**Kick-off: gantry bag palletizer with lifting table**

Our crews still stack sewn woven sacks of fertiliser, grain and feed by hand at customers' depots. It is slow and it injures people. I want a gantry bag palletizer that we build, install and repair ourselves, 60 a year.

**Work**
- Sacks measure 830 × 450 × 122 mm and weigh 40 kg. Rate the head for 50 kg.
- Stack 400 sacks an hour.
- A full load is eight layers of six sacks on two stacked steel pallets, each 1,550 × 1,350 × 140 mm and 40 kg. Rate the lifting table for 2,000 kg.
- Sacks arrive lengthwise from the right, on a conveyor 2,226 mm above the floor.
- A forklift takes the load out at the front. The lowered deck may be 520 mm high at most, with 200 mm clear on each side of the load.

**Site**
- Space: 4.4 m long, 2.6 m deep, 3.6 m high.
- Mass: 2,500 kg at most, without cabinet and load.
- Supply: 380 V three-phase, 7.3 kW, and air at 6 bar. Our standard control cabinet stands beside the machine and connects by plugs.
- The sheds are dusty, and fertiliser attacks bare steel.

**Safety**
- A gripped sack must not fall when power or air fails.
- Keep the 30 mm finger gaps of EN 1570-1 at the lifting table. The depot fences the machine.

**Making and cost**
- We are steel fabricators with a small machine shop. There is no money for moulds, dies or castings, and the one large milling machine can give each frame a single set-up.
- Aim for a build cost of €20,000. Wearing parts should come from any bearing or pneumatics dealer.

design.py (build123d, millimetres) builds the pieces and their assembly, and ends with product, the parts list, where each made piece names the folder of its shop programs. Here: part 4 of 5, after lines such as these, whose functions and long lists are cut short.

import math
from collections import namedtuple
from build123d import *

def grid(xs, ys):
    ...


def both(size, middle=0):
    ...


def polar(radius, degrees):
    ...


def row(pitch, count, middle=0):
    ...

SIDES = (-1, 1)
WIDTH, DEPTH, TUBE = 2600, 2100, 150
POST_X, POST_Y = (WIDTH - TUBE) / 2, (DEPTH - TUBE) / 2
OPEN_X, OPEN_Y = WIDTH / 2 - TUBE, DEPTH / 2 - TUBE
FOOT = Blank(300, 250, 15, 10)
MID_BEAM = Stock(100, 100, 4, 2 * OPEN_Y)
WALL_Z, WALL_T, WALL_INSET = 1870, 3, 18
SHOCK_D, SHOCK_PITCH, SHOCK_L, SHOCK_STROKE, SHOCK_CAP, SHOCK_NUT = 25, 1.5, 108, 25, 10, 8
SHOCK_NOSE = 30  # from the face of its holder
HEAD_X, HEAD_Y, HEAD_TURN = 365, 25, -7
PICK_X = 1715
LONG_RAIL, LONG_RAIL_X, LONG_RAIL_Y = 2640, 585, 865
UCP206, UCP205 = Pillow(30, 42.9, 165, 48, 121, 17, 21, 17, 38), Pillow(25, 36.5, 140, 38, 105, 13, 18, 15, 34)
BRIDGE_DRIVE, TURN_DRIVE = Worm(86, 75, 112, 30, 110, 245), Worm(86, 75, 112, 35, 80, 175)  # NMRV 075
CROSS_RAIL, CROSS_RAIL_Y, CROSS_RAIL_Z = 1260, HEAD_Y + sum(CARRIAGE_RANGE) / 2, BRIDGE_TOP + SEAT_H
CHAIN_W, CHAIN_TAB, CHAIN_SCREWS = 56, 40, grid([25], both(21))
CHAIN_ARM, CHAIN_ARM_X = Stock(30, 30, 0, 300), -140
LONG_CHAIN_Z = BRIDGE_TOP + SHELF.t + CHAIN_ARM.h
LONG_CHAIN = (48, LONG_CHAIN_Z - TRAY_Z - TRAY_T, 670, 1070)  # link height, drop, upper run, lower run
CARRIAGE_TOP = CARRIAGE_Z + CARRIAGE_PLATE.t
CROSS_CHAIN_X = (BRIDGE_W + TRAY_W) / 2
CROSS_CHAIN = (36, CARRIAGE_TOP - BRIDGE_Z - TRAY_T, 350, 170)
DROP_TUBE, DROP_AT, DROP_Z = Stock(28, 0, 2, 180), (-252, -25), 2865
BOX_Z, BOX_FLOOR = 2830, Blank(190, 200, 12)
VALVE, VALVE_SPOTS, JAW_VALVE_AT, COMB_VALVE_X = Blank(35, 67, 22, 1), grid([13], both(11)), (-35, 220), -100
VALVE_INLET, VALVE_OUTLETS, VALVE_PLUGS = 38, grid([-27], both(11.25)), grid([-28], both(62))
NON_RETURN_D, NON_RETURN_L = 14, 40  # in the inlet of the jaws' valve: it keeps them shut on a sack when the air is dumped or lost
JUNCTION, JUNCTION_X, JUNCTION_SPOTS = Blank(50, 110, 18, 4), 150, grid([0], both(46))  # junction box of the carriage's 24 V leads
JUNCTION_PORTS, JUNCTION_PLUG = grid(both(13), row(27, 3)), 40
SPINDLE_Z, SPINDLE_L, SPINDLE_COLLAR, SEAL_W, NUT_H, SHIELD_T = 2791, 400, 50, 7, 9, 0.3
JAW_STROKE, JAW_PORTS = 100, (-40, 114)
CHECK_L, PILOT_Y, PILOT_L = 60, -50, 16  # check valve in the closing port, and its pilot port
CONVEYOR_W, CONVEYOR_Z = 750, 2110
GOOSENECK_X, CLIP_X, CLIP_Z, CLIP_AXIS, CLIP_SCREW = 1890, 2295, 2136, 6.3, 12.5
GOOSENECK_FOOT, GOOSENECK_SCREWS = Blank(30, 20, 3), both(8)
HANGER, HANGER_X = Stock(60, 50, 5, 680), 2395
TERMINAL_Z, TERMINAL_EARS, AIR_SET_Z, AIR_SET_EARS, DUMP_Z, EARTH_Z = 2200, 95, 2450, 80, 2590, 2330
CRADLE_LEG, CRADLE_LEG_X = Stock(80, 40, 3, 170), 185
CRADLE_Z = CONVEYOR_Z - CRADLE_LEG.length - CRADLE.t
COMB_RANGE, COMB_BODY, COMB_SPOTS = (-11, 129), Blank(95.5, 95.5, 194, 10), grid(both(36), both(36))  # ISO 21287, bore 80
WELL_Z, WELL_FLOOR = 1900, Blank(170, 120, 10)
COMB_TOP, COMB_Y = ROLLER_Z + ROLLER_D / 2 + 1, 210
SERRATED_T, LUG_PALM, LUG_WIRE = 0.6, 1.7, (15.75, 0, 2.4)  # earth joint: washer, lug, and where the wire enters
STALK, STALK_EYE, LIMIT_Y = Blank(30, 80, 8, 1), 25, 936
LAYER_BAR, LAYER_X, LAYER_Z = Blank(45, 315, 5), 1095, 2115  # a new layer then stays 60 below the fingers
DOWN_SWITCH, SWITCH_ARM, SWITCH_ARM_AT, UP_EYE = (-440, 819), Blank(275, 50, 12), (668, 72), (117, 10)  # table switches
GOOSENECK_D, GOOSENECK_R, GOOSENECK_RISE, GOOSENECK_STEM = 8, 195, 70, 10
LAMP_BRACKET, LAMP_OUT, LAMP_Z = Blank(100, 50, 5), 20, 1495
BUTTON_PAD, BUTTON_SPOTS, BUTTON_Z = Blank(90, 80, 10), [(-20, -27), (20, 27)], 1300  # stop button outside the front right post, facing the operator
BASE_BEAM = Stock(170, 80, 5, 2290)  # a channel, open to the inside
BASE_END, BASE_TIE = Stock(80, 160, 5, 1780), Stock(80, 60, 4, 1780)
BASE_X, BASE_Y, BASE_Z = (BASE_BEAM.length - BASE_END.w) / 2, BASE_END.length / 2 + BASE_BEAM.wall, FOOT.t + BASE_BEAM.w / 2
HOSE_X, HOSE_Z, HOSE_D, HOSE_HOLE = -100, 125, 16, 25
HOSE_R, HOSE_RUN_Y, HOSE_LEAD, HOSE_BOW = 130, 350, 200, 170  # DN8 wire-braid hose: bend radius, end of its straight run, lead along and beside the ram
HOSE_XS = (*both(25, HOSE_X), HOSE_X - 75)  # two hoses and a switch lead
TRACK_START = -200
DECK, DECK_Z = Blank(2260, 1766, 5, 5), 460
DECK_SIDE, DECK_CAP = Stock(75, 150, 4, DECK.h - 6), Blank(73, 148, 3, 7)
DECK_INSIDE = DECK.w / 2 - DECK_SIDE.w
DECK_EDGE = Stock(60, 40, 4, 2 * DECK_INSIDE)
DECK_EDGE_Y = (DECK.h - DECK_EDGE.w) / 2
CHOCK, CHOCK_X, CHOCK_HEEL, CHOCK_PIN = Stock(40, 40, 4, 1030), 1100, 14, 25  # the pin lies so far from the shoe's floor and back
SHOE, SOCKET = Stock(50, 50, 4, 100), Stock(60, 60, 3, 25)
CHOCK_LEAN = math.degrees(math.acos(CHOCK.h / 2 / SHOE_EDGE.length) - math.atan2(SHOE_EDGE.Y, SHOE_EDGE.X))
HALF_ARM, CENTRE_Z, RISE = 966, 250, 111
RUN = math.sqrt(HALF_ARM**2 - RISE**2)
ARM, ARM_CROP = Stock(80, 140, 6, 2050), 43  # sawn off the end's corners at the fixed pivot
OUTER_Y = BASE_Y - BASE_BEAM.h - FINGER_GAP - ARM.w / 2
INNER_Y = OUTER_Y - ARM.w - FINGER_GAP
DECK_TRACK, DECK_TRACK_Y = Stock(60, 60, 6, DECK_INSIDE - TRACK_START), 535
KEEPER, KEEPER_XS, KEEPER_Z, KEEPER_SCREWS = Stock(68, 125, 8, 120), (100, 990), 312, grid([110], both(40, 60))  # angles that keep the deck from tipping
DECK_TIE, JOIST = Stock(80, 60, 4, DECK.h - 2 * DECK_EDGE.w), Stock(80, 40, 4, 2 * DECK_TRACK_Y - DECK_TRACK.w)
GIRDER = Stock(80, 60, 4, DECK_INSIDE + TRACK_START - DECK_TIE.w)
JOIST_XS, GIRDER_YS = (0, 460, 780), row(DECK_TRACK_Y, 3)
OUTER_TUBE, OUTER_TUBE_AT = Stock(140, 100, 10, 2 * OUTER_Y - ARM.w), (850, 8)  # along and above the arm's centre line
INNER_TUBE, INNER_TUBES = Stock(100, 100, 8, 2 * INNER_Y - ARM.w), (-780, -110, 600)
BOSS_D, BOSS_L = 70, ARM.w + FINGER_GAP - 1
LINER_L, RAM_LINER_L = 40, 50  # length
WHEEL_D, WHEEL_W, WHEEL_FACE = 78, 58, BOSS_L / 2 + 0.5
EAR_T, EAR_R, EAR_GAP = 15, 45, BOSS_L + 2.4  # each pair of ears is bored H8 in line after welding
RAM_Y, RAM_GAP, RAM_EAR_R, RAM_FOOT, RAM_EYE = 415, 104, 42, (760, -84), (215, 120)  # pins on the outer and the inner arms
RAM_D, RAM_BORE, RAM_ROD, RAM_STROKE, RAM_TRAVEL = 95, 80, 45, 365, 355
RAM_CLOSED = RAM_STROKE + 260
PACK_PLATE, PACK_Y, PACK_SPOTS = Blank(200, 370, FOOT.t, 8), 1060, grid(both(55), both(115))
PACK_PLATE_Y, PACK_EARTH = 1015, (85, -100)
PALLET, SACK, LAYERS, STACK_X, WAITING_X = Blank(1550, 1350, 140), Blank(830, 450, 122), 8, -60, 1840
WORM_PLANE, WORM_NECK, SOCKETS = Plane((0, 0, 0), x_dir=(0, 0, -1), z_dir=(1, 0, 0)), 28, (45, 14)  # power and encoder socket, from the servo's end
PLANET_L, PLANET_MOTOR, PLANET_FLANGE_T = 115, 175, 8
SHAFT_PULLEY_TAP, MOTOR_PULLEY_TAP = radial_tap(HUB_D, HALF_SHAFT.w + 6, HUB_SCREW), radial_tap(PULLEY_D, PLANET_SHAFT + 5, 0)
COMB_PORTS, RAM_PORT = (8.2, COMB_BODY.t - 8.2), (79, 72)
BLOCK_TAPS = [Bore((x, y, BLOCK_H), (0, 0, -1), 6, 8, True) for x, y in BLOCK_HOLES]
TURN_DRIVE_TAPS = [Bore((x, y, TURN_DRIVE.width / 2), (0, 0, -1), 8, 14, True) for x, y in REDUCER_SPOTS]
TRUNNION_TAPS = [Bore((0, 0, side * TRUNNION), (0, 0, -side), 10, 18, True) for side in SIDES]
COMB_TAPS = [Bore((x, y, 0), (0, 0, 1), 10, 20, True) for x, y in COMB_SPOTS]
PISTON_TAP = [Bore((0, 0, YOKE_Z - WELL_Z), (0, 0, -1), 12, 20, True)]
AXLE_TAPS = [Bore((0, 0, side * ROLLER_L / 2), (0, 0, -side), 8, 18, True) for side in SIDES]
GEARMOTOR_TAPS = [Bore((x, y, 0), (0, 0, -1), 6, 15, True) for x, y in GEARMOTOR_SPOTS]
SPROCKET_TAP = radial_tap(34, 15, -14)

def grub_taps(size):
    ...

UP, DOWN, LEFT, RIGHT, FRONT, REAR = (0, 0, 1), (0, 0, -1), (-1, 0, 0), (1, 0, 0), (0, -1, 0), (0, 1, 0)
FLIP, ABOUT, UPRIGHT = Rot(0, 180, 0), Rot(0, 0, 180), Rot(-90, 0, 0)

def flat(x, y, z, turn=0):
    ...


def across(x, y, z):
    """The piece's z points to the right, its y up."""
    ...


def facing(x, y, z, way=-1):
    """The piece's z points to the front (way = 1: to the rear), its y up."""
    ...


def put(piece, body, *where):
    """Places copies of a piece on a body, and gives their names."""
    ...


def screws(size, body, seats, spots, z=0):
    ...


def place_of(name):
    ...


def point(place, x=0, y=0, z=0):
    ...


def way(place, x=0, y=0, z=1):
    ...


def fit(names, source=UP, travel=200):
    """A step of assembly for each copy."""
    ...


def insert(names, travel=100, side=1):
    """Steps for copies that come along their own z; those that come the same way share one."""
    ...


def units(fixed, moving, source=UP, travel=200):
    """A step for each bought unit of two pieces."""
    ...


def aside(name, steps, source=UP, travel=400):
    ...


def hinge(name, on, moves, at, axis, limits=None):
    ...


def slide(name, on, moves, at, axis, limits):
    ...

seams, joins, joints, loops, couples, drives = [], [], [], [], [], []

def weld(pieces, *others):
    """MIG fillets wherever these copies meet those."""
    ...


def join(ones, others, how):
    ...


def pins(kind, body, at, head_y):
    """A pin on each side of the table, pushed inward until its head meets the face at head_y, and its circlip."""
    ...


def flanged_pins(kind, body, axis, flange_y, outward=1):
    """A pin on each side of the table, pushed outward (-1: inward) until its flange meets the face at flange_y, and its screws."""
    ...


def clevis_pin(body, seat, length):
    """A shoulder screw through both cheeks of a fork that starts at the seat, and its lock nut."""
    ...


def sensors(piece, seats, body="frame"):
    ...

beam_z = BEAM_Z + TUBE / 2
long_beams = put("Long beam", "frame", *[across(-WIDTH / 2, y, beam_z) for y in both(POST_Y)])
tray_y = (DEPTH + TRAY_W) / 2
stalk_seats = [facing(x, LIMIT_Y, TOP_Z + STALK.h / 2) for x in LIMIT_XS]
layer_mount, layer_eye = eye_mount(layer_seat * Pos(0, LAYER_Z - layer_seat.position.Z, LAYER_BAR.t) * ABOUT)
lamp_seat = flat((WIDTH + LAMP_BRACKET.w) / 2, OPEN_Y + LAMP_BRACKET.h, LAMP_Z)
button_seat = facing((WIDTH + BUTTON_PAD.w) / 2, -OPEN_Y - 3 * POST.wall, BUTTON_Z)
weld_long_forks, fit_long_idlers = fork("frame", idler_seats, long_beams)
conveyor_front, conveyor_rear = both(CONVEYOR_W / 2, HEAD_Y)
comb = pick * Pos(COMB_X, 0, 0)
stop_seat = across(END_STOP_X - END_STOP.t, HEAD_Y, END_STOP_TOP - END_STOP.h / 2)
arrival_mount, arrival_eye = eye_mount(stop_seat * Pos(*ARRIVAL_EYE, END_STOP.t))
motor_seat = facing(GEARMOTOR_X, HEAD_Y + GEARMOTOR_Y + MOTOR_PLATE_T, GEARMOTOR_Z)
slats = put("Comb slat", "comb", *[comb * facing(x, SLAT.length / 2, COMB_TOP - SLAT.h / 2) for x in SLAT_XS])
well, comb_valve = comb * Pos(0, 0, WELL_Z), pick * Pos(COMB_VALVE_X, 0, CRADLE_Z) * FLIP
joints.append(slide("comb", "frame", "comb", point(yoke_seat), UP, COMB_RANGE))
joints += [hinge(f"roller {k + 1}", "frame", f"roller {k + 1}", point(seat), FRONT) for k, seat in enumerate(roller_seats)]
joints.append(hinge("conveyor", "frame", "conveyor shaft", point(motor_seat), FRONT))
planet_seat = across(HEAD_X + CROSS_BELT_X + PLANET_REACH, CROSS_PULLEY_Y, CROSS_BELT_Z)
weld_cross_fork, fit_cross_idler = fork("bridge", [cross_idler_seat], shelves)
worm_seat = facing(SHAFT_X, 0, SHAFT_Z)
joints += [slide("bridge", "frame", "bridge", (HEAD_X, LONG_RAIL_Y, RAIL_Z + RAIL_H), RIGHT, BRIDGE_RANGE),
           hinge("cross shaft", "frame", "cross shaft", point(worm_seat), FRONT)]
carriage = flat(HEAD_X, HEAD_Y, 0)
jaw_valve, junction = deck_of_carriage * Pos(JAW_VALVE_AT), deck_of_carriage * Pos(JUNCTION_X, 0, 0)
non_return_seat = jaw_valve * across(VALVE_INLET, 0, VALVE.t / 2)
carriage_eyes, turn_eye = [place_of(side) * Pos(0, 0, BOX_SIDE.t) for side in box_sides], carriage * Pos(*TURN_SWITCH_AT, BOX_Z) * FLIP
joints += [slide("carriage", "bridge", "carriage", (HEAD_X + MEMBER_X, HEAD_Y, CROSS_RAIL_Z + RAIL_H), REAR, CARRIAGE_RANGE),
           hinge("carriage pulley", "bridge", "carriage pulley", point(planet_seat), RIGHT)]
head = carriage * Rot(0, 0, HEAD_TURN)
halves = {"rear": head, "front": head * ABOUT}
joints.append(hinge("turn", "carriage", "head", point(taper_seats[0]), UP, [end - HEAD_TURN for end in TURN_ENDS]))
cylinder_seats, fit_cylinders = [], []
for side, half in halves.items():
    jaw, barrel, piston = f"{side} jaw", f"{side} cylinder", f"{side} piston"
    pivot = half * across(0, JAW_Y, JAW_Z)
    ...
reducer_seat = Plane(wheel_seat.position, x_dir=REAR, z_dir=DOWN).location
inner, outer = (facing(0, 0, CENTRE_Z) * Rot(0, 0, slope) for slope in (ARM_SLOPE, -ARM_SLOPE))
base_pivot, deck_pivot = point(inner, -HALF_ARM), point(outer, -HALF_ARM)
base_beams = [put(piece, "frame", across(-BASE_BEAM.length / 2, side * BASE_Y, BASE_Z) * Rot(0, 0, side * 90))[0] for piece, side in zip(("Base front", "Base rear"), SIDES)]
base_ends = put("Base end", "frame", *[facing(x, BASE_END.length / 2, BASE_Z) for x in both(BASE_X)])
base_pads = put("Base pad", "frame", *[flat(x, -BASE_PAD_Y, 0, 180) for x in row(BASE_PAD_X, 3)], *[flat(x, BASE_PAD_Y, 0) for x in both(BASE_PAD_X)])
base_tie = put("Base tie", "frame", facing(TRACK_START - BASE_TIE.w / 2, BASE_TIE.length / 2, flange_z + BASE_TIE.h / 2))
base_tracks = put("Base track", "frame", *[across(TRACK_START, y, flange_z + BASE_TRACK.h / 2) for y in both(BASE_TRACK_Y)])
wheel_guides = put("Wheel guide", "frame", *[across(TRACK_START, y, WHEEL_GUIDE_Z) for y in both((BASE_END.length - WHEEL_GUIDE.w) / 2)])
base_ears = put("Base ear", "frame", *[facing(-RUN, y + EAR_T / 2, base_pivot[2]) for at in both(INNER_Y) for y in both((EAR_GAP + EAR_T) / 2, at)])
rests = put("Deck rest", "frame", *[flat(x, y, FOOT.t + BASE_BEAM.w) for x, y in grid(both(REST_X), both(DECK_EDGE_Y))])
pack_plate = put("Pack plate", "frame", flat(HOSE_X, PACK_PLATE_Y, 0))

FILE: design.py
down_seat = facing(*DOWN_SWITCH, FOOT.t + BASE_BEAM.w + STALK.h / 2)
up_seat = facing(TRACK_START + SWITCH_ARM.w / 2, *SWITCH_ARM_AT, 1)
down_stalk, switch_arm = put("Table stalk", "frame", down_seat), put("Switch arm", "frame", up_seat)
table_eyes = [down_seat * Pos(0, STALK_EYE, STALK.t), up_seat * Pos(-UP_EYE[0], UP_EYE[1], SWITCH_ARM.t)]  # each sees the rear outer arm at one end of the lift
base_top = BASE_Z + BASE_END.h / 2
shoes = put("Chock shoe", "frame", *[flat(x, -SHOE.wall - CHOCK_PIN, base_top) for x in both(CHOCK_X)])
fit_chocks = []
for chock, x, turn in zip(("left chock", "right chock"), both(CHOCK_X), (FLIP, Pos())):
    axis = across(x, 0, base_top + CHOCK_PIN)
    fit_chocks += fit(put("Service chock", chock, facing(x, -CHOCK_HEEL, base_top + CHOCK_PIN, 1))) + clevis_pin("frame", axis * turn * Pos(0, 0, -SHOE.w / 2), SHOE.w)
    joints.append({**hinge(chock, "frame", chock, point(axis), RIGHT, (0, 90 + CHOCK_LEAN)), "after": {"table": RAM_TRAVEL}, "holds_by": "hand"})
weld(base_beams, base_ends, base_tracks, wheel_guides, base_pads, base_tie, rests, pack_plate, down_stalk)
weld(base_ends, base_tracks, base_ears, shoes)
weld(base_tie, base_tracks, switch_arm)

deck_plate = put("Deck plate", "deck", flat(0, 0, DECK_Z))
deck_side_xs, deck_side_z = both(DECK_INSIDE + DECK_SIDE.w / 2), DECK_Z - DECK_SIDE.h / 2
deck_sides = put("Deck side", "deck", *[facing(x, DECK_SIDE.length / 2, deck_side_z) for x in deck_side_xs])
deck_caps = put("Deck cap", "deck", *[facing(x, side * DECK_SIDE.length / 2, deck_side_z, side) for x in deck_side_xs for side in SIDES])
deck_edges = put("Deck edge", "deck", *[across(-DECK_INSIDE, y, DECK_Z - DECK_EDGE.h / 2) for y in both(DECK_EDGE_Y)])
deck_tie = put("Deck tie", "deck", facing(TRACK_START - DECK_TIE.w / 2, DECK_TIE.length / 2, DECK_Z - DECK_TIE.h / 2))
deck_tracks = put("Deck track", "deck", *[across(TRACK_START, y, DECK_Z - DECK_TRACK.h / 2) for y in both(DECK_TRACK_Y)])
joists = put("Joist", "deck", *[facing(x, JOIST.length / 2, DECK_Z - JOIST.h / 2) for x in JOIST_XS])
girders = put("Girder", "deck", *[across(-DECK_INSIDE, y, DECK_Z - GIRDER.h / 2) for y in GIRDER_YS])
deck_ears = put("Deck ear", "deck", *[facing(-RUN, y + EAR_T / 2, deck_pivot[2]) for at in both(OUTER_Y) for y in both((EAR_GAP + EAR_T) / 2, at)])
sockets_y = polar(CHOCK.length - CHOCK_HEEL, 90 + CHOCK_LEAN)[0]
chock_sockets = put("Chock socket", "deck", *[flat(x, sockets_y, DECK_Z - DECK_SIDE.h - SOCKET.length) for x in both(CHOCK_X)])
weld(deck_plate, deck_sides, deck_edges, deck_tie, deck_tracks, joists, girders)
weld(deck_sides, deck_caps, deck_edges, deck_tracks, girders, deck_ears, chock_sockets)
weld(deck_tie, deck_edges, deck_tracks, girders)
weld(joists, deck_tracks)


def arm_pair(body, seat, y, tubes, ears, ear_side, stubs=()):
    """Two arms welded to their cross tubes, with two bushes in each boss but those that hold a stub pin."""
    arms = put("Scissor arm", body, *[seat * Pos(-ARM.length / 2, 0, z) * Rot(0, 90, 0) for z in both(y)])
    eyes, plain = ([seat * Pos(x, 0, 0) * turn * Pos(0, 0, y - BOSS_L / 2) for turn in (FLIP, Pos()) for x in xs] for xs in ([x for x in row(HALF_ARM, 3) if x not in stubs], stubs))
    bosses, bushes = put("Boss", body, *eyes), put("Bush", body, *[eye * Pos(0, 0, z) for z in (1, BOSS_L - LINER_L - 1) for eye in eyes])
    join(bushes, bosses * 2, "press")
    bosses += put("Wheel boss", body, *plain)
    weld(arms, tubes, bosses)
    weld(ears, tubes)
    return fit(arms[:1] + tubes + arms[1:], FRONT) + insert(bosses, 120) + fit(ears, way(seat, 0, ear_side, 0)) + insert(bushes[:len(eyes)], 60, -1) + insert(bushes[len(eyes):], 60)


def wheel_pair(body, seat, y, outboard):
    """The steps for a bushed wheel beside the right end of each arm."""
    end = point(seat, HALF_ARM)
    seats = [facing(end[0], side * (y + outboard * WHEEL_FACE), end[2], side * outboard) for side in SIDES]
    wheels, liners = put("Wheel", body, *seats), put("Bush", body, *[at * Pos(0, 0, (WHEEL_W - LINER_L) / 2) for at in seats])
    join(liners, wheels, "press")
    return [step for wheel, liner, at in zip(wheels, liners, seats) for step in aside(wheel.lower(), fit([wheel]) + insert([liner]), way(at, 0, 0, -outboard), 200)]


ear_zs = [z - EAR_T / 2 for at in both(RAM_Y) for z in both((RAM_GAP + EAR_T) / 2, at)]
build_inner = arm_pair("inner arms", inner, INNER_Y, put("Inner tube", "inner arms", *[inner * Pos(x, 0, -INNER_TUBE.length / 2) for x in INNER_TUBES]),
                       put("Ram plate", "inner arms", *[inner * Pos(0, 0, z) for z in ear_zs]), 1)
build_outer = arm_pair("outer arms", outer, OUTER_Y, put("Outer tube", "outer arms", outer * Pos(*OUTER_TUBE_AT, -OUTER_TUBE.length / 2)),
                       put("Ram ear", "outer arms", *[outer * Pos(0, 0, z) for z in ear_zs]), -1, [HALF_ARM])
ram_foot, ram_eye = Vector(point(outer, *RAM_FOOT)), Vector(point(inner, *RAM_EYE))
ram_line = ram_eye - ram_foot
ram_seats = [facing(ram_foot.X, y, ram_foot.Z) * Rot(0, 0, math.degrees(math.atan2(ram_line.Z, ram_line.X))) for y in both(RAM_Y)]
upper_wheels, upper_pins = wheel_pair("inner arms", inner, INNER_Y, -1), pins("wheel", "inner arms", point(inner, HALF_ARM), INNER_Y + BOSS_L / 2)
lower_wheels, lower_pins = wheel_pair("outer arms", outer, OUTER_Y, 1), flanged_pins("stub", "outer arms", outer * Pos(HALF_ARM, 0, 0), OUTER_Y - BOSS_L / 2)
build_scissor = aside("inner arms", build_inner + upper_wheels + upper_pins) + aside("outer arms", build_outer, DOWN) + pins("centre", "outer arms", point(outer), OUTER_Y + BOSS_L / 2)
joints += [hinge("inner arms", "frame", "inner arms", base_pivot, FRONT, (0, 51)), hinge("outer arms", "inner arms", "outer arms", point(inner), REAR, (0, 102)),
           hinge("deck", "outer arms", "deck", deck_pivot, FRONT, (0, 51))]
for name, side, seat in zip(("table", "second ram"), ("front", "rear"), ram_seats):
    eye = seat * Pos(ram_line.length, 0, 0)
    cylinder = put("Ram barrel", f"{side} ram", seat) + put("Ram rod", f"{side} ram rod", eye)
    liners = [put("Ram bush", body, end * turn * Pos(0, 0, 1))[0] for turn in (Pos(), FLIP) for body, end in ((f"{side} ram", seat), (f"{side} ram rod", eye))]
    join(liners, cylinder * 2, "press")
    build_scissor += aside(f"{side} ram", [{"put": cylinder}] + insert(liners, 60), way(seat, 1, 0, 0), 900)
    joints += [hinge(f"{side} ram", "outer arms", f"{side} ram", point(seat), REAR, (-11, 2)),
               slide(name, f"{side} ram", f"{side} ram rod", point(seat, RAM_CLOSED - 80), way(seat, 1, 0, 0), (0, RAM_TRAVEL))]
    loops.append({"between": [f"{side} ram rod", "inner arms"], "at": point(eye), "axis": FRONT})
ram_head_y = RAM_Y - RAM_GAP / 2 - EAR_T
build_scissor += flanged_pins("ram", "outer arms", outer * Pos(RAM_FOOT), ram_head_y) + flanged_pins("ram", "inner arms", inner * Pos(RAM_EYE), ram_head_y)
wheel_offset = WHEEL_FACE + WHEEL_W / 2
loops += [{"type": "slot", "between": ["frame", "outer arms"], "at": point(outer, HALF_ARM, 0, OUTER_Y + wheel_offset), "axis": FRONT, "along": RIGHT},
          {"type": "slot", "between": ["deck", "inner arms"], "at": point(inner, HALF_ARM, 0, INNER_Y - wheel_offset), "axis": FRONT, "along": RIGHT}]
keeper_seats = [flat(x, 0, KEEPER_Z, turn) * across(-KEEPER.length / 2, DECK_TRACK_Y - DECK_TRACK.w / 2 - KEEPER.wall, 0) for x in KEEPER_XS for turn in (0, 180)]
keeper_screws = put("Screw M6x16", "deck", *[seat * Pos(0, y, z) * Rot(0, -90, 0) for seat in keeper_seats for y, z in KEEPER_SCREWS])
fit_keepers = fit(put("Keeper", "deck", *keeper_seats), DOWN, 450) + [{"put": [name], "path": [way(place_of(name), 0, 0, 300), (0, 0, -450)]} for name in keeper_screws]
pack_seat = flat(HOSE_X, PACK_Y, PACK_PLATE.t)
grommets = put("Grommet", "frame", *[facing(x, BASE_Y, HOSE_Z, 1) for x in HOSE_XS])
join(grommets, base_beams[1:] * len(grommets), "snap")
fit_table = [{"group": "table", "steps": fit(base_ends + base_tracks + wheel_guides + base_tie + base_ears + shoes) + fit(base_beams[:1], FRONT) + fit(base_beams[1:], REAR)
              + fit(base_pads + pack_plate, DOWN) + fit(rests + down_stalk + switch_arm) + sensors("Limit switch", table_eyes) + fit_chocks + lower_wheels
              + aside("scissor", build_scissor) + lower_pins + flanged_pins("pivot", "frame", facing(*base_pivot), INNER_Y - EAR_GAP / 2 - EAR_T)
              + aside("deck", fit(deck_sides + deck_caps + deck_edges + deck_tie + deck_tracks + joists + girders + deck_ears + deck_plate) + fit(chock_sockets, DOWN))
              + flanged_pins("pivot", "deck", facing(*deck_pivot), OUTER_Y + EAR_GAP / 2 + EAR_T, -1) + fit_keepers},
             {"put": ["@table"], "path": [[0, 0, 30], [0, -2400, 0]]}]
fit_table += insert(grommets, 30) + fit(put("Power pack", "frame", pack_seat), REAR, 300) + fit(screws("M10x20", "frame", [pack_seat], PACK_SPOTS, 6), UP, 300)

# ---------------------------------------------------------------- electrics and load
terminal_seat, air_seat, dump_seat = (facing(HANGER_X, conveyor_rear + HANGER.h, z, 1) for z in (TERMINAL_Z, AIR_SET_Z, DUMP_Z))
long_chain_seat = flat(HEAD_X + CHAIN_ARM_X - CHAIN_SCREWS[0][0], tray_y, LONG_CHAIN_Z)
limit_seats = [seat * Pos(0, STALK_EYE, STALK.t) for seat in stalk_seats]
gooseneck = put("Gooseneck photocell", "frame", across(GOOSENECK_X, conveyor_front - CLIP_AXIS, CLIP_Z))  # it looks across the rollers, over a waiting sack and at a raised one
foot_seat, clip_seat = (facing(x, conveyor_front, CLIP_Z) * Rot(0, 0, 90) for x in (GOOSENECK_X, CLIP_X))

station_seat = button_seat * Pos(0, 0, BUTTON_PAD.t)
earth_seats = [facing(HANGER_X, conveyor_rear + HANGER.h, EARTH_Z, 1), flat(HOSE_X, PACK_PLATE_Y, PACK_PLATE.t) * Pos(*PACK_EARTH)]
name_plate = put("Name plate", "frame", facing(0, -DEPTH / 2, beam_z))
join(name_plate, long_beams, "glue")
fit_electrics = (sensors("Limit switch", limit_seats) + sensors("Photocell", [layer_eye, arrival_eye])
                 + fit(gooseneck + put("P-clip", "frame", clip_seat), FRONT)
                 + insert(screws("M5x8", "frame", [foot_seat], grid([CLIP_SCREW], GOOSENECK_SCREWS), GOOSENECK_FOOT.t) + screws("M5x8", "frame", [clip_seat], [(CLIP_SCREW, 0)], 1.8))
                 + insert(put("Dump valve", "frame", dump_seat)) + insert(screws("M4x30", "frame", [dump_seat], VALVE_SPOTS, VALVE.t))
                 + insert(put("Earth lug", "frame", *earth_seats)) + insert(put("Serrated washer", "frame", *[seat * Pos(0, 0, LUG_PALM) for seat in earth_seats]))
                 + insert(screws("M5x8", "frame", earth_seats, [(0, 0)], LUG_PALM + SERRATED_T))
                 + insert(put("Terminal box", "frame", terminal_seat)) + insert(screws("M5x10", "frame", [terminal_seat], grid([0], both(TERMINAL_EARS)), 4))
                 + insert(put("Air set", "frame", air_seat)) + insert(screws("M5x10", "frame", [air_seat], grid([0], both(AIR_SET_EARS)), 4))
                 + insert(put("Stop base", "frame", station_seat)) + insert(screws("M4x10", "frame", [station_seat], BUTTON_SPOTS, 2.5))
                 + units(put("Stop lid", "frame", station_seat), put("Stop button", "frame", station_seat), way(station_seat))
                 + insert(put("Signal lamp", "frame", lamp_seat * Pos(LAMP_OUT, 0, LAMP_BRACKET.t))) + insert(put("Lamp nut", "frame", lamp_seat * Pos(LAMP_OUT, 0, 0) * FLIP))
                 + insert(put("Long cable chain", "bridge", long_chain_seat), 50) + insert(screws("M6x12", "bridge", [long_chain_seat], CHAIN_SCREWS, 4))
                 + insert(name_plate))
stack = flat(STACK_X, CROSS_RAIL_Y, DECK_Z + DECK.t)
pallets = put("Pallet", "deck", stack, stack * Pos(0, 0, PALLET.t))
layer = grid(row(SACK.w, 2), row(SACK.h, 3))
sacks = put("Sack", "deck", *[stack * Pos(x, y, 2 * PALLET.t + level * SACK.t) for level in range(LAYERS) for x, y in layer])
waiting = put("Sack", "comb", flat(WAITING_X, HEAD_Y, COMB_TOP))
join(pallets + sacks, deck_plate + pallets[:1] + pallets[1:] * len(layer) + sacks, "rests")
join(waiting * len(slats), slats[1:], "rests")
load = fit(pallets, FRONT, 2000) + [{"put": sacks[k:k + len(layer)], "from": UP, "travel": 200} for k in range(0, len(sacks), len(layer))] + fit(waiting, RIGHT, 1100)

# ---------------------------------------------------------------- cables and hoses
# The controller's cabinet stands by itself and is left out; its cables plug into the terminal box.
# Its sockets: one for each of the five motors (6 poles on the servos, 4 on the others), and behind a partition three for the encoders, one of 8 poles for the
# stop circuit, and one of 40 poles, of which the 24 V signals take 28.
# Rails: 380 V three-phase, 20 A, from the cabinet's isolator; 220 V, 10 A, for the two small servo drivers; 24 V, 5 A, from its supply; air at 6 bar through air set and dump valve.
# Bridge servo, 4 A (12 peak): 1.5 kW driver; power and encoder lead straight from the box.
# Carriage servo, 4.8 A (14 peak): 750 W driver; power and encoder lead through the long chain.
# Turn servo, 4.8 A (14 peak): 750 W driver; power and encoder lead through both chains.
# Each servo has a spring brake, which its driver's brake output lifts with 24 V (0.8 A at the bridge, 0.4 A at the others); its power lead is 4 x 1.5 + 2 x 0.5 mm2.
# Pump motor, 8.5 A, and roller motor, 0.6 A: a contactor each, 4 x 1.5 mm2. Lowering valve, both coils of each air valve, and lamp: 24 V outputs.
# Seven limit switches: 24 V inputs. Those on the carriage and the jaws' two coils share a trunk of 12 cores from its junction box.
# In the cabinet each driver has a breaker and a braking resistor, each mains motor an overload relay, and the 24 V rail a fuse of 5 A.
# Every power cable has an earth core; frame and table each have an earth lead of 4 mm2 to a screw of their own.
# Fixed leads are tied to the beams every 300 mm; the ties are left out
# The stop button's two contacts drop the safety relay, as do the cabinet's own button and the input for the site's fence or light curtain.
# At once it opens both contactors, shuts the lowering valve, cuts the air valves' coils and drops the dump valve, which vents the comb.
# The check valve on each jaw cylinder keeps its air in, so the jaws hold their sack even if a hose bursts; for service its hand bleed lets the air out.
# The drivers brake at peak torque (the bridge stops in 62 mm, the carriage in 27); after 0.3 s the relay takes the torque off and the brakes close: stop category 1.
# If the mains fail the brakes close at once, and stop the bridge in 0.15 m and the carriage in 0.1 m.
SERVO, POWER, ENCODER, SIGNAL, THIN = ((d, "black rubber") for d in (10, 9, 7, 6, 5))
AIR, OIL = (8, "red plastic"), (HOSE_D, "black rubber")
EARTH = (4.5, "#9ac11f rubber")
LANE = 11  # from lead to lead in a bundle


def on(body, *corners):
    return [(body, corner) for corner in corners]


def lead(kind, route):
    """A cable along straight runs; a corner is rounded to four diameters, or to its fourth number."""
    d, finish = kind
    spots = [Vector(corner[:3]) for _, corner in route]
    runs = [b - a for a, b in zip(spots, spots[1:])]
    marks = [(route[0][0], spots[0], runs[0])]
    room = [run.length * (0.8 if k in (0, len(runs) - 1) else 0.495) for k, run in enumerate(runs)]
    for k, ((body, corner), spot, before, after) in enumerate(zip(route[1:], spots[1:], runs, runs[1:])):
        radius = corner[3] if len(corner) > 3 else 4 * d
        back = min(radius * math.tan(math.radians(before.get_angle(after) / 2)), *room[k:k + 2])
        marks += [(body, spot - before.normalized() * back, before), (body, spot + after.normalized() * back, after)]
    marks.append((route[-1][0], spots[-1], runs[-1]))
    kept = [mark for mark, following in zip(marks, marks[1:]) if (following[1] - mark[1]).length > 4] + marks[-1:]
    return {"d": d, "finish": finish, "through": [[body, tuple(spot), tuple(heading.normalized())] for body, spot, heading in kept]}


def in_lane(route, side, level):
    """The same route for one lead of a bundle that is three wide and two high."""
    return [(body, (x + LANE * (side + level), y + LANE * side, z + (LANE * level if k else 0), *more)) for k, (body, (x, y, z, *more)) in enumerate(route)]


def sockets(seat, flange, end):
    return [point(seat, 0, flange / 2 + 14, end - back) for back in SOCKETS]


def worm_sockets(seat, size):
    return sockets(seat * Pos(0, size.centres, 0) * WORM_PLANE.location, size.flange, size.half + WORM_NECK + size.motor)


box_y, (box_bottom, box_top) = conveyor_rear + 95, both(86, TERMINAL_Z)
riser_x, chain_x = HANGER_X + 58, HEAD_X + CROSS_CHAIN_X
long_z, cross_z = LONG_CHAIN_Z + LONG_CHAIN[0] / 2, CARRIAGE_TOP + CROSS_CHAIN[0] / 2
long_r, cross_r = LONG_CHAIN[1] / 2, CROSS_CHAIN[1] / 2
long_bend, cross_bend = point(long_chain_seat)[0] - LONG_CHAIN[2] - long_r, HEAD_Y - CROSS_CHAIN[2] - cross_r
to_tray = on("frame", (riser_x, box_y, box_top), (riser_x, box_y, 2400), (riser_x, 372, 2400), (riser_x, 372, 2690), (2365, 372, 2690), (2365, 372, 2785), (2185, 372, 2785),
             (2185, 372, 2865), (2185, tray_y, 2865))


def to_bridge(side, level):
    x, y, out = 300 + LANE * side, tray_y + LANE * side, LANE * level
    low = long_z - 2 * long_r - out
    return (in_lane(to_tray, side, -level) + on("frame", (2110 + out, y, 2865 - out), (2045 + out, y, low))
            + on("bridge", (long_bend - out, y, low, long_r + out), (long_bend - out, y, long_z + out, long_r + out), (x, y, long_z + out), (x, 935 + LANE * side, long_z + 12 + out)))


def to_carriage(side, level):
    x, out = chain_x + LANE * side, LANE * level
    y, low = 935 + LANE * side, cross_z - 2 * cross_r - out
    return (to_bridge(side, level) + on("bridge", (x, y + out, long_z + 12 + out), (x, y + out, low))
            + on("carriage", (x, cross_bend - out, low, cross_r + out), (x, cross_bend - out, cross_z + out, cross_r + out), (x, HEAD_Y + 175 + LANE * side, cross_z + out)))


beam_face = OPEN_X + MID_BEAM.w + 6


def to_post(k):
    """Lane k from the box along the rear side rail and the mid beam to the rear right post, and its last corner."""
    x, z, out = HANGER_X - 78 + 13 * k, CONVEYOR_Z + 16 + 10 * (k % 5), 10 * (k // 5)
    corners = [(x, box_y, box_bottom), (x, box_y, 2075 - 3 * k), (2260, box_y - 30, 2075 - 3 * k), (2170, conveyor_rear + 6 + out, z), (1340, conveyor_rear + 6 + out, z),
               (beam_face + out, conveyor_rear + 80, z - 100), (beam_face + out, OPEN_Y - 130, z - 100), (WIDTH / 2 + 6 + out, OPEN_Y - 35, z - 100)]
    return on("frame", *corners), corners[-1]


cables = []
for k, (kind, (x, y, z)) in enumerate(zip((SERVO, ENCODER), worm_sockets(worm_seat, BRIDGE_DRIVE))):
    up_x = riser_x + 14 * k
    cables.append(lead(kind, on("frame", (up_x, box_y + 26, box_top), (up_x, box_y + 26, 2860), (up_x, 110, 2860), (x, 110, z + 60), (x, y, z + 60), (x, y, z))))
for side, kind, (x, y, z) in zip((-1, 0), (SERVO, ENCODER), sockets(planet_seat, 80, PLANET_L + PLANET_MOTOR)):
    lane_y = 935 + LANE * side
    cables.append(lead(kind, to_bridge(side, 0.5) + on("bridge", (x, lane_y, long_z + 12 + LANE / 2), (x, lane_y, z + 60), (x, y, z + 60), (x, y, z))))
for side, kind, (x, y, z) in zip((-1, 0), (SERVO, ENCODER), worm_sockets(reducer_seat, TURN_DRIVE)):
    lane_x = chain_x + LANE * side
    cables.append(lead(kind, to_carriage(side, -0.5) + on("carriage", (lane_x, HEAD_Y + 175 + LANE * side, z), (lane_x, y, z), (x, y, z))))


def valve_ends(seat):
    """The last two corners of the hose to a valve's inlet, and the first two of the leads from its outlets and its plugs."""
    inlet = [point(seat, VALVE_INLET + out, 0, VALVE.t / 2) for out in (38, 0)]
    return inlet, [[point(seat, x, y, z) for z in (30, 60)] for x, y in VALVE_OUTLETS], [[point(seat, x, y, z) for z in (VALVE.t, 48)] for x, y in VALVE_PLUGS]


def in_head(*spots):
    return on("head", *[point(head, *spot) for spot in spots])


def in_carriage(*spots):
    return on("carriage", *[point(carriage, *spot) for spot in spots])


def from_junction(port, z):
    """The first two corners of the lead that rises from a socket of the junction box."""
    x, y, top = point(junction, *JUNCTION_PORTS[port], JUNCTION_PLUG)
    return on("carriage", (x, y, top), (x, y, z))


_, outlets, plugs = valve_ends(jaw_valve)
inlet = [point(non_return_seat, 0, 0, NON_RETURN_L + out) for out in (38, 0)]
trunk, air_x, air_y = point(junction, 0, JUNCTION.h / 2 + 8, JUNCTION.t / 2), riser_x + 1.5 * LANE, point(dump_seat, 0, 0, VALVE.t / 2)[1]
dump_inlet, _, (_, dump_plug) = valve_ends(dump_seat)
cables += [lead(ENCODER, to_carriage(1, 0.5) + on("carriage", (trunk[0], HEAD_Y + 186, trunk[2]), trunk)),
           lead(AIR, on("frame", point(air_seat, VALVE_INLET, 15, 32), point(air_seat, 2 * VALVE_INLET, 15, 32), *dump_inlet)),
           lead(SIGNAL, on("frame", (dump_plug[0][0], box_y + 26, box_top), (dump_plug[0][0], box_y + 26, dump_plug[0][2]), dump_plug[0])),
           lead(AIR, on("frame", point(dump_seat, -44, 0, VALVE.t / 2), (air_x, air_y, DUMP_Z), (air_x, 372 + LANE, DUMP_Z))
                + to_carriage(1, -0.5)[3:] + on("carriage", *inlet)),
           lead(THIN, from_junction(2, 3090) + in_carriage((137, 95, 3090), (137, 158, 3073)) + on("carriage", *plugs[0][::-1])),
           lead(THIN, from_junction(1, 3100) + in_carriage((137, 135, 3100), (137, 200, 3073), (-15, 282, 3073)) + on("carriage", *plugs[1][::-1]))]
for port, z, y, side, eye in zip((5, 4), (3090, 3100), (150, 165), (1, -1), carriage_eyes):
    cables.append(lead(THIN, from_junction(port, z) + in_carriage((163, y - 55, z), (163, y, z - 40), (85, y, z - 40), (85, y, 2985), (side * 98, 110, 2985), (side * 98, 60, 2985))
                       + on("carriage", point(eye, 0, 60, 8), point(eye, 0, 15, 8))))
cables.append(lead(THIN, from_junction(3, 3190) + in_carriage((100, -70, 3190), (-100, -70, 3190), (*DROP_AT, 3190), (*DROP_AT, BOX_Z - 8))
                   + on("carriage", point(turn_eye, 70, 0, 8), point(turn_eye, 15, 0, 8))))
# Shut hose, open hose and reed lead run down the hollow spindle, where the turn only twists them, by 135 degrees each way over 500 mm.
# Each forks under the head plate to both cylinders; the tees are left out
shut, opened, reed = ([on("head", *[point(seat, *spot) for spot in spots]) for seat in cylinder_seats]
                      for spots in ([(JAW_PORTS[0], -CHECK_L - 39), (JAW_PORTS[0], -CHECK_L)], [(JAW_PORTS[1], 55, 45), (JAW_PORTS[1], 7, 45)], [(70, 60), (70, 34)]))
forks = [[in_head((0, side * 110, 2685), (0, side * 172, 2650)) + end for side, end in zip(SIDES, shut)], opened, (reed[0], in_head((10, 25, 2775)) + reed[1])]
starts = [on("carriage", outlet[0], (*outlet[0][:2], z)) for outlet, z in zip(outlets[::-1], (3255, 3240))] + [from_junction(0, 3225)]
for kind, start, (x, y, z), branches in zip((AIR, AIR, THIN), starts, ((0, -4.5, 2685), (0, 4.5, 2755), (6, 0, 2775)), forks):
    tee = in_head((x, y, z))
    cables.append(lead(kind, start + on("carriage", point(head, x, y, start[1][1][2])) + tee))
    cables += [lead(kind, tee + branch) for branch in branches]
for side, seat in zip(halves, cylinder_seats):  # the air that opens a jaw also lifts its check valve
    pilot = [(JAW_PORTS[1], -7, 45), (JAW_PORTS[1], -30, 45), (JAW_PORTS[0], PILOT_Y, 45), (JAW_PORTS[0], PILOT_Y, PILOT_L)]
    cables.append(lead((4, "red plastic"), on(f"{side} cylinder", *[point(seat, *spot) for spot in pilot])))
for k, seat in enumerate(limit_seats):
    (x, y, z), up_y, level = point(seat, 15, 0, 8), box_y + 26 - 14 * k, 2835 - 10 * k
    cables.append(lead(SIGNAL, on("frame", (riser_x - 16, up_y, box_top), (riser_x - 16, up_y, level), (2158, up_y, level), (2158, 1062, level), (2120 - 15 * k, 1062, level), (2080 - 15 * k, 1056, 2890),
                                  (2040 - 15 * k, 1030 + 8 * k, 2886), (x + 60 - 120 * k, 1030 + 8 * k, 2886), (x + 60 - 150 * k, y, 2886), (x + 60 - 150 * k, y, z), (x - 30 * k, y, z))))
behind, low = DEPTH / 2 + 15, 165
motor, coil, down_eye, up_eye, table_earth = point(pack_seat, 200, 0, 260), point(pack_seat, 0, 0, 270), point(table_eyes[0], 15, 0, 8), point(table_eyes[1], 15, 0, 8), point(earth_seats[1], *LUG_WIRE)
along_base = [(OPEN_X - 40, behind, low), (OPEN_X - 140, BASE_Y + 10, low)]
to_table = [(POWER, [(POST_X, behind, 380), (*motor[:2], 380), motor]), (SIGNAL, [(POST_X, behind, 400), (*coil[:2], 400), coil]),
            (SIGNAL, [*along_base, (down_eye[0] + 110, BASE_Y + 10, low), (down_eye[0] + 60, BASE_Y + 10, down_eye[2]), (down_eye[0] + 60, *down_eye[1:]), down_eye]),
            (SIGNAL, [*along_base, (HOSE_XS[2], BASE_Y + 45, low), (HOSE_XS[2], BASE_Y + 45, HOSE_Z), (HOSE_XS[2], 780, HOSE_Z), (HOSE_XS[2], *up_eye[1:]), up_eye]),
            (EARTH, [*along_base, (table_earth[0] + 150, BASE_Y + 10, low), (table_earth[0] + 60, *table_earth[1:]), table_earth])]
for k, (kind, tail) in enumerate(to_table):
    route, (x, _, z) = to_post(k)
    y = POST_Y + 55 - LANE * k
    cables.append(lead(kind, route + on("frame", (x, y, z), (x, y, tail[0][2]), (x, behind, tail[0][2]), *tail)))
route, (x, _, z) = to_post(5)
lamp_stud = point(lamp_seat, LAMP_OUT, 0, LAMP_BRACKET.t - 20)
cables.append(lead(SIGNAL, route + on("frame", (x, OPEN_Y + 15, z - 100), (x, OPEN_Y + 15, LAMP_Z - 70), (*lamp_stud[:2], LAMP_Z - 70), lamp_stud)))
route, (x, _, z) = to_post(6)
eye = point(layer_eye, 0, 15, 8)
cables.append(lead(SIGNAL, route + on("frame", (x, behind, z), (LAYER_X, behind, z), (LAYER_X, behind, WALL_Z - 120), (LAYER_X, 965, WALL_Z - 120),
                                      (LAYER_X, 965, WALL_Z + 70), (*eye[:2], WALL_Z + 170), eye)))
route, (x, _, z) = to_post(7)
gland = point(station_seat, 0, 58, 13.5)
cables.append(lead(SIGNAL, route[:-3] + on("frame", (beam_face, conveyor_rear + 16, z), (beam_face, 60 - OPEN_Y, z), (WIDTH / 2 + 6, 20 - OPEN_Y, z),
                                           (WIDTH / 2 + 6, gland[1], z - 60), (WIDTH / 2 + 6, gland[1], gland[2] + 160), (*gland[:2], gland[2] + 60), gland)))
route, _ = to_post(8)
eye, back = point(arrival_eye, -15, 0, 8), point(stop_seat)[0] - 8
cables.append(lead(SIGNAL, route[:-3] + on("frame", (back, conveyor_rear + 16, eye[2]), (back, conveyor_front - 15, eye[2]), (eye[0] + 25, conveyor_front - 15, eye[2]), point(arrival_eye, -50, 0, 8), eye)))
frame_earth = point(earth_seats[0], *LUG_WIRE)
cables.append(lead(EARTH, on("frame", (HANGER_X - 45, box_y - 25, box_top), (HANGER_X - 45, frame_earth[1], EARTH_Z), frame_earth)))
x, y, z = point(motor_seat, 0, -67, -120)
cables.append(lead(POWER, on("frame", (HANGER_X - 55, box_y + 20, box_top), (HANGER_X - 55, box_y + 20, z - 50), (x, y, z - 50), (x, y, z))))
clip_y = conveyor_front - CLIP_AXIS
cables.append(lead((7.5, "black rubber"), on("frame", (riser_x, box_y, box_bottom), (riser_x, box_y, 2060), (riser_x, clip_y + 100, 2060), (riser_x, clip_y, CLIP_Z), (GOOSENECK_X + GOOSENECK_STEM, clip_y, CLIP_Z))))
inlet, outlets, plugs = valve_ends(comb_valve)
leg_x, leg_y = PICK_X - CRADLE_LEG_X, conveyor_rear + 27
under_z, comb_reeds = CRADLE_Z - 15, point(comb, -30, COMB_BODY.h / 2, CRADLE_Z - 15)
to_comb = [[(plugs[1][1][0], HEAD_Y + 200, under_z), *plugs[1][::-1]],
           [(PICK_X - 35, HEAD_Y + 200, under_z), (PICK_X - 35, HEAD_Y, under_z), (PICK_X - 35, *plugs[0][1][1:]), *plugs[0][::-1]],
           [(comb_reeds[0], HEAD_Y + 200, under_z), comb_reeds]]
for k, tail in enumerate(to_comb):  # the two coils and the reed switches
    x, out = leg_x + 30 + 10 * k, 8 * k
    cables.append(lead(THIN, on("frame", (riser_x - 18, box_y + 10 + out, box_bottom), (riser_x - 18, box_y + 10 + out, 2065), (2270, box_y + out, 2065), (2170, leg_y + out, 2126),
                                (x, leg_y + out, 2126), (x, leg_y + out, under_z), *tail)))
cables.append(lead(AIR, on("frame", point(dump_seat, -36, -15, VALVE.t / 2), (HANGER_X + 36, air_y, 2345), (2275, box_y - 20, 2345), (2275, leg_y + 10, 2140), (inlet[0][0], leg_y, 2140),
                           (inlet[0][0], leg_y, inlet[0][2] - 6), *inlet)))
lower_port, upper_port = (point(comb, 0, -60, WELL_Z + z) for z in COMB_PORTS)
cables += [lead(AIR, on("frame", *outlets[0], point(comb, -110, -125, WELL_Z - 25), point(comb, 0, -125, lower_port[2]), lower_port)),
           lead(AIR, on("frame", *outlets[1], point(comb, -250, 11, WELL_Z - 25), point(comb, -250, -105, upper_port[2] - 60), point(comb, 0, -105, upper_port[2]), upper_port))]
for x, side, seat in zip(HOSE_XS, ("front", "rear"), ram_seats):  # between base and ram each hose swings in one free bow, ahead of the outer arms' cross tube
    bend, inboard = RAM_PORT[0] + HOSE_LEAD, math.copysign(HOSE_BOW, seat.position.Y)
    hose = lead(OIL, on("frame", (x, PACK_Y - 75, HOSE_Z), (x, HOSE_RUN_Y, HOSE_Z)))
    hose["through"] += lead(OIL, on(f"{side} ram", point(seat, bend, 106, inboard), (*point(seat, bend, 66), HOSE_R), point(seat, RAM_PORT[0] + 13, 60)))["through"][1:]
    cables.append(hose)

# ================================================================ product
S235, S355, C45, ALLOY = "mild steel S235", "structural steel S355", "steel C45", "alloy steel 42CrMo4"
STAINLESS, SHAFTING = "stainless steel 304", "hardened shaft steel"
CREAM, RED, ORANGE, BLUE, YELLOW = "#e4dabb paint", "#d93a22 paint", "#c4502f paint", "#1f5f8f paint", "#e2961c paint"
WHITE, GREY, ZINC, BRIGHT = "#e8e6e0 paint", "#55585a paint", "zinc steel", "bright steel"


def threads(holes):
    pitches = {4: 0.7, 5: 0.8, 6: 1, 8: 1.25, 10: 1.5, 12: 1.75, 14: 2}
    return [{"male": False, "d": hole.d, "pitch": pitches[hole.d], "from": hole.at, "to": tuple(Vector(hole.at) + Vector(hole.along) * hole.depth)} for hole in holes]


def made(folder, material, finish):
    return {"folder": folder, "material": material, "finish": finish}


def bought(name, material, finish, grams, taps=(), **more):
    return {"bought": name, "material": material, "finish": finish, "grams": grams, **({"threads": threads(taps)} if taps else {}), **more}


BRIDGE_SERVO = "AC servo motor 1.5 kW 380 V 3000 rpm with absolute encoder and spring brake 24 V 8 N m, on worm reducer size 075, 10:1, hollow shaft 30"
CARRIAGE_SERVO = "AC servo motor 750 W 220 V 3000 rpm with absolute encoder and spring brake 24 V 2.5 N m, on planetary reducer size 090, 10:1, shaft 22"
TURN_SERVO = "AC servo motor 750 W 220 V 3000 rpm, rotor 1.5 kg cm2, with absolute encoder and spring brake 24 V 2.5 N m, on worm reducer size 075, 60:1, hollow shaft 35"
ROLLER_MOTOR = "three-phase gear motor 200 W 380 V, 140 rpm, frame 90, long shaft 15 with flat"
LONG_GUIDE, CROSS_GUIDE = (f"hard-chromed profile rail 25 with two carriages, {length} long, 26.5 kN" for length in (LONG_RAIL, CROSS_RAIL))
IDLER_UNIT, ROLLER_UNIT = "idler pulley HTD 8M, 30 teeth, on two sealed ball bearings, bore 20", "conveyor roller 60 x 740 with double sprocket 08B, 14 teeth, axle tapped M8"
JAW_AIR = "round air cylinder 63 x 100, trunnion taps, rod eye, flow controls, pilot-operated check valve with hand bleed in the closing port, reed switches, 1870 N at 6 bar"
COMB_AIR = "compact air cylinder 80 x 140 with flow controls and reed switches, 3016 N at 6 bar"
RAM_UNIT = "hydraulic cylinder 80/45 x 365, cross-tube ends bored 39 H7, hose-burst valve, breather, 180 bar"
TAPER_UNIT, STOP_UNIT = "taper roller bearing 32008, 40 x 68 x 19", "emergency stop button 24 V in a box of 68 x 68, two NC contacts, with M20 gland"
SHOCK_UNIT = "hydraulic shock absorber M25 x 1.5, stroke 25, 136 J a stroke, self-compensating, with its own end stop"
SHOULDER_THREAD = [{"male": True, "d": 10, "pitch": 1.5, "from": (0, 0, 0), "to": (0, 0, -16)}]
# Every screw on a part that moves, and every set screw, goes in with medium threadlocker.
# Shafts, pins and other turned parts are painted outside their fits only.
pieces = {
    "Foot": made("foot", S235, CREAM),
    "Post": made("post", S235, CREAM),
    "Long beam": made("long_beam", S235, CREAM),
    "Cross beam": made("cross_beam", S235, CREAM),
    "Beam cap": made("beam_cap", S235, CREAM),
    "Gusset": made("gusset", S235, CREAM),
    "Side tie": made("side_tie", S235, CREAM),
    "Rear tie": made("rear_tie", S235, CREAM),
    "Side sill": made("side_sill", S235, CREAM),
    "Rear sill": made("rear_sill", S235, CREAM),
    "Mid beam": made("mid_beam", S235, CREAM),
    "Rear wall": made("rear_wall", S235, CREAM),
    "Side wall": made("side_wall", S235, CREAM),
    "Rear batten": made("rear_batten", S235, CREAM),
    "Side batten": made("side_batten", S235, CREAM),
    "Mullion": made("mullion", S235, CREAM),
    "Name plate": made("name_plate", "aluminium 5052-H32", WHITE),
    "Extension arm": made("extension_arm", S235, CREAM),
    "Extension end": made("extension_end", S235, CREAM),
    "Front rail beam": made("front_rail_beam", S235, YELLOW),
    "Rear rail beam": made("rear_rail_beam", S235, YELLOW),
    "Rail beam cap": made("rail_beam_cap", S235, YELLOW),
    "Long rail seat": made("long_rail_seat", S235, YELLOW),
    "Bridge stop": made("bridge_stop", S235, YELLOW),
    "Strike pad": made("strike_pad", S235, CREAM),
    "Bearer": made("bearer", S235, CREAM),
    "Drive plate": made("drive_plate", S235, CREAM),
    "Drive rib": made("drive_rib", S235, CREAM),
    "Drive shim": made("drive_shim", STAINLESS, "stainless steel"),
    "Half shaft": made("half_shaft", C45, GREY),
    "Fork cheek": made("fork_cheek", S235, GREY),
    "Fork end": made("fork_end", S235, GREY),
    "Idler axle": made("idler_axle", C45, GREY),
    "Belt clamp": made("belt_clamp", S235, ZINC),
    "Stalk": made("stalk", S235, CREAM),
    "Layer bar": made("layer_bar", S235, CREAM),
    "Eye mount": made("eye_mount", S235, CREAM),
    "Lamp bracket": made("lamp_bracket", S235, CREAM),
    "Button pad": made("button_pad", S235, CREAM),
    "Hanger": made("hanger", S235, CREAM),
    "Conveyor bearer": made("conveyor_bearer", S235, CREAM),
    "Conveyor runner": made("conveyor_runner", S235, CREAM),
    "Front side rail": made("front_side_rail", S235, CREAM),
    "Rear side rail": made("rear_side_rail", S235, CREAM),
    "Chain cover": made("chain_cover", S235, CREAM),
    "Upper screen": made("upper_screen", S235, CREAM),
    "Lower screen": made("lower_screen", S235, CREAM),
    "Screen end": made("screen_end", S235, CREAM),
    "End stop": made("end_stop", S235, CREAM),
    "Guide post": made("guide_post", S235, CREAM),
    "Sack guide": made("sack_guide", S235, WHITE),
    "Cradle leg": made("cradle_leg", S235, CREAM),
    "Cradle": made("cradle", S235, CREAM),
    "Pedestal": made("pedestal", S235, CREAM),
    "Well side": made("well_side", S235, GREY),
    "Well floor": made("well_floor", S235, GREY),
    "Motor plate": made("motor_plate", S235, CREAM),
    "Guard face": made("guard_face", S235, YELLOW),
    "Guard rim": made("guard_rim", S235, YELLOW),
    "Guard spacer": made("guard_spacer", S235, YELLOW),
    "Comb bar": made("comb_bar", S235, WHITE),
    "Comb foot": made("comb_foot", S235, WHITE),
    "Comb upright": made("comb_upright", S235, WHITE),
    "Comb slat": made("comb_slat", STAINLESS, "stainless steel"),
    "Yoke": made("yoke", S235, WHITE),
    "Guide rod": made("guide_rod", SHAFTING, "chrome"),
    "Bridge member": made("bridge_member", S235, ORANGE),
    "Cross rail seat": made("cross_rail_seat", S235, ORANGE),
    "Truck": made("truck", S235, ORANGE),
    "Bridge front": made("bridge_front", S235, ORANGE),
    "Bridge rear": made("bridge_rear", S235, ORANGE),
    "Tongue": made("tongue", S235, ORANGE),
    "Shelf": made("shelf", S235, ORANGE),
    "Motor bracket": made("motor_bracket", S235, ORANGE),
    "Rail stop": made("rail_stop", S235, ORANGE),
    "Absorber block": made("absorber_block", S235, ORANGE),
    "Carriage flag": made("limit_flag", S235, ORANGE),
    "Chain arm": made("chain_arm", S235, ORANGE),
    "Long tray": made("long_tray", S235, CREAM),
    "Cross tray": made("cross_tray", S235, ORANGE),
    "Carriage plate": made("carriage_plate", S235, BLUE),
    "Box front": made("box_front", S235, BLUE),
    "Box side": made("box_side", S235, BLUE),
    "Box floor": made("box_floor", S235, BLUE),
    "Riser": made("riser", S235, BLUE),
    "Reducer plate": made("reducer_plate", S235, BLUE),
    "Drop tube": made("drop_tube", S235, RED),
    "Cartridge": made("cartridge", S355, BLUE),
    "Spindle": made("spindle", S355, BLUE),
    "Head flange": made("head_flange", S355, BLUE),
    "Head plate": made("head_plate", S235, BLUE),
    "Turn flag": made("limit_flag", S235, BLUE),
    "Head post": made("head_post", S235, BLUE),
    "Head beam": made("head_beam", S235, BLUE),
    "Head cap": made("head_cap", S235, BLUE),
    "Stub": made("stub", S235, BLUE),
    "Trunnion lug": made("trunnion_lug", S235, BLUE),
    "Jaw shaft": made("jaw_shaft", STAINLESS, "stainless steel"),
    "Jaw arm": made("jaw_arm", S235, BLUE),
    "Crank": made("crank", S235, BLUE),
    "Finger bar": made("finger_bar", STAINLESS, "stainless steel"),
    "Finger": made("finger", STAINLESS, "stainless steel"),
    "Base front": made("base_front", S235, RED),
    "Base rear": made("base_rear", S235, RED),
    "Base end": made("base_end", S235, RED),
    "Keeper": made("keeper", S235, RED),
    "Base pad": made("base_pad", S235, RED),
    "Base tie": made("base_tie", S235, RED),
    "Base track": made("base_track", S355, RED),
    "Wheel guide": made("wheel_guide", S235, RED),
    "Base ear": made("base_ear", S355, RED),
    "Deck rest": made("deck_rest", S235, RED),
    "Pack plate": made("pack_plate", S235, RED),
    "Switch arm": made("switch_arm", S235, RED),
    "Service chock": made("service_chock", S235, RED),
    "Chock shoe": made("chock_shoe", S235, RED),
    "Chock socket": made("chock_socket", S235, RED),
    "Scissor arm": made("scissor_arm", S355, RED),
    "Inner tube": made("inner_tube", S355, RED),
    "Outer tube": made("outer_tube", S355, RED),
    "Ram plate": made("ram_plate", S355, RED),
    "Ram ear": made("ram_ear", S355, RED),
    "Boss": made("boss", S355, RED),
    "Wheel boss": made("wheel_boss", S355, RED),
    "Wheel": made("wheel", "stainless steel 431", "stainless steel"),
    "Pivot pin": made("pivot_pin", ALLOY, RED),
    "Centre pin": made("centre_pin", ALLOY, RED),
    "Wheel pin": made("wheel_pin", ALLOY, RED),
    "Stub pin": made("stub_pin", ALLOY, RED),
    "Ram pin": made("ram_pin", ALLOY, RED),
    "Deck plate": made("deck_plate", S235, RED),
    "Deck side": made("deck_side", S235, RED),
    "Deck cap": made("deck_cap", S235, RED),
    "Deck edge": made("deck_edge", S235, RED),
    "Deck tie": made("deck_tie", S235, RED),
    "Deck track": made("deck_track", S355, RED),
    "Joist": made("joist", S235, RED),
    "Girder": made("girder", S235, RED),
    "Deck ear": made("deck_ear", S355, RED),
    "Table stalk": made("stalk", S235, RED),
    "Long rail": bought(LONG_GUIDE, "bearing steel", "chrome", 8470),
    "Long rail block": bought(LONG_GUIDE, "bearing steel", "chrome", 510, BLOCK_TAPS),
    "Cross rail": bought(CROSS_GUIDE, "bearing steel", "chrome", 4050),
    "Cross rail block": bought(CROSS_GUIDE, "bearing steel", "chrome", 510, BLOCK_TAPS),
    "Shock absorber": bought(SHOCK_UNIT, "steel", "blackened steel", 270, threads=[{"male": True, "d": SHOCK_D, "pitch": SHOCK_PITCH, "from": (0, 0, SHOCK_NOSE), "to": (0, 0, SHOCK_NOSE - SHOCK_L)}]),
    "Absorber plunger": bought(SHOCK_UNIT, "steel", "chrome", 50),
    "Absorber nut": bought("thin nut M25 x 1.5", "steel", ZINC, 25, threads=[{"male": False, "d": SHOCK_D, "pitch": SHOCK_PITCH, "from": (0, 0, 0), "to": (0, 0, SHOCK_NUT)}]),
    "Bridge drive": bought(BRIDGE_SERVO, "aluminium", "#8c949c paint", 14200),
    "Bridge drive wheel": bought(BRIDGE_SERVO, "steel", BRIGHT, 2400),
    "Carriage drive": bought(CARRIAGE_SERVO, "aluminium", "black paint", 6500),
    "Carriage drive shaft": bought(CARRIAGE_SERVO, "steel", BRIGHT, 950),
    "Turn drive": bought(TURN_SERVO, "aluminium", "#8c949c paint", 10200, TURN_DRIVE_TAPS),
    "Turn drive wheel": bought(TURN_SERVO, "steel", BRIGHT, 2400),
    "Shaft pillow block": bought("pillow block UCP206, shaft 30", "cast iron", BLUE, 1160),
    "Shaft bearing ring": bought("pillow block UCP206, shaft 30", "bearing steel", BRIGHT, 140, grub_taps(UCP206)),
    "Jaw pillow block": bought("pillow block UCP205, shaft 25", "cast iron", BLUE, 700),
    "Jaw bearing ring": bought("pillow block UCP205, shaft 25", "bearing steel", BRIGHT, 100, grub_taps(UCP205)),
    "Shaft pulley": bought("timing pulley HTD 8M, 30 teeth, 30 mm belt, bore 30, keyway", "aluminium", "aluminium", 520, SHAFT_PULLEY_TAP),
    "Motor pulley": bought("timing pulley HTD 8M, 30 teeth, 30 mm belt, without hub, bore 22, keyway", "aluminium", "aluminium", 460, MOTOR_PULLEY_TAP),
    "Idler": bought(IDLER_UNIT, "aluminium", "aluminium", 380),
    "Idler bearing": bought(IDLER_UNIT, "bearing steel", BRIGHT, 200),
    "Long belt": bought("timing belt HTD 8M, 30 wide, steel cords, coated back, 7128 long, its ends joined in the clamp", "rubber", "#cfcfc8 rubber", 1400, flexible=True),
    "Cross belt": bought("timing belt HTD 8M, 30 wide, steel cords, coated back, 3536 long, its ends joined in the clamp", "rubber", "#cfcfc8 rubber", 690, flexible=True),
    "Taper cup": bought(TAPER_UNIT, "bearing steel 100Cr6", "ground steel", 89),
    "Taper cone": bought(TAPER_UNIT, "bearing steel 100Cr6", "ground steel", 181),
    "Shaft seal": bought("shaft seal 50 x 68 x 7", "rubber NBR", "black rubber", 20),
    "Bearing shield": bought("sheet-steel sealing ring for bearing 32008", "steel", ZINC, 6),
    "Lock nut": bought("self-locking shaft nut M40 x 1.5", "steel", BRIGHT, 85, threads=[{"male": False, "d": 40, "pitch": 1.5, "from": (0, 0, 0), "to": (0, 0, NUT_H)}]),
    "Jaw cylinder": bought(JAW_AIR, "aluminium", "anodised aluminium", 1200, TRUNNION_TAPS),
    "Jaw piston": bought(JAW_AIR, "steel", "chrome", 600),
    "Comb cylinder": bought(COMB_AIR, "aluminium", "anodised aluminium", 2350, COMB_TAPS),
    "Comb piston": bought(COMB_AIR, "steel", "chrome", 450, PISTON_TAP),
    "Ball bush": bought("flanged linear ball bush LMF20L", "bearing steel", BRIGHT, 260),
    "Roller": bought(ROLLER_UNIT, "steel", ZINC, 2500),
    "Roller axle": bought(ROLLER_UNIT, "steel", ZINC, 1020, AXLE_TAPS),
    "Roller chain": bought("roller chain 08B, 34 links", "steel", "blackened steel", 290),
    "Drive chain": bought("roller chain 08B, 58 links", "steel", "blackened steel", 510),
    "Sprocket": bought("sprocket 08B, 14 teeth, bore 15", "steel", "blackened steel", 190, SPROCKET_TAP),
    "Gearmotor": bought(ROLLER_MOTOR, "aluminium", GREY, 4600, GEARMOTOR_TAPS),
    "Gearmotor shaft": bought(ROLLER_MOTOR, "steel", BRIGHT, 420),
    "Ram barrel": bought(RAM_UNIT, "steel", "black paint", 13000),

    "Ram rod": bought(RAM_UNIT, "steel", "chrome", 9800),
    "Power pack": bought("hydraulic power pack 4 kW 380 V, 12 L/min, with tank, filter, relief, check and lowering valves", "steel", "black paint", 45000),
    "Long cable chain": bought("cable drag chain 48 x 56, R110", "PA6", "black plastic", 2300),
    "Cross cable chain": bought("cable drag chain 36 x 56, R70", "PA6", "black plastic", 700),
    "Limit switch": bought("inductive limit switch 24 V, 30 x 30, range 15", "PBT", "black plastic", 50),
    "Carriage switch": bought("inductive proximity sensor 24 V, 30 x 30, range 8", "PBT", "white plastic", 50),
    "Photocell": bought("diffuse photoelectric sensor 24 V, 30 x 30, range set up to 1 m", "PBT", "black plastic", 50),
    "Gooseneck photocell": bought("photoelectric sensor 24 V on a stiff stem of 8 mm", "steel", "black plastic", 120),
    "Air valve": bought("pneumatic solenoid valve 5/2, G1/4, 24 V DC, two coils, with fittings and silencers", "aluminium", "black paint", 350),
    "Non-return valve": bought("pneumatic non-return valve, push-in for tube 8, with plug-in stem 8, 10 bar", "PBT", "black plastic", 12),
    "Dump valve": bought("pneumatic solenoid valve 3/2, G1/4, 24 V DC, normally closed and vented, with fittings and silencer", "aluminium", "black paint", 260),
    "Junction box": bought("junction box IP67 for 24 V signals, six keyed M12 sockets with plugs, terminals and gland for a trunk of 12 cores", "PBT", "black plastic", 220),
    "Terminal box": bought("terminal box IP65 with terminals, earth rail, partition, cable entry plates and ten keyed sockets", "aluminium", GREY, 2800),
    "Air set": bought("air filter regulator G1/4 with shut-off valve, gauge and fittings", "aluminium", GREY, 550),
    "Stop base": bought(STOP_UNIT, "ABS", "grey plastic", 80),
    "Stop lid": bought(STOP_UNIT, "ABS", "yellow plastic", 40),
    "Stop button": bought(STOP_UNIT, "PA6", "red plastic", 28),
    "Earth lug": bought("crimp lug for 4 mm2, M5", "copper", "copper", 1.5),
    "Serrated washer": bought("toothed lock washer DIN 6798 A for M5, drawn flat as tightened", "spring steel", ZINC, 0.3),
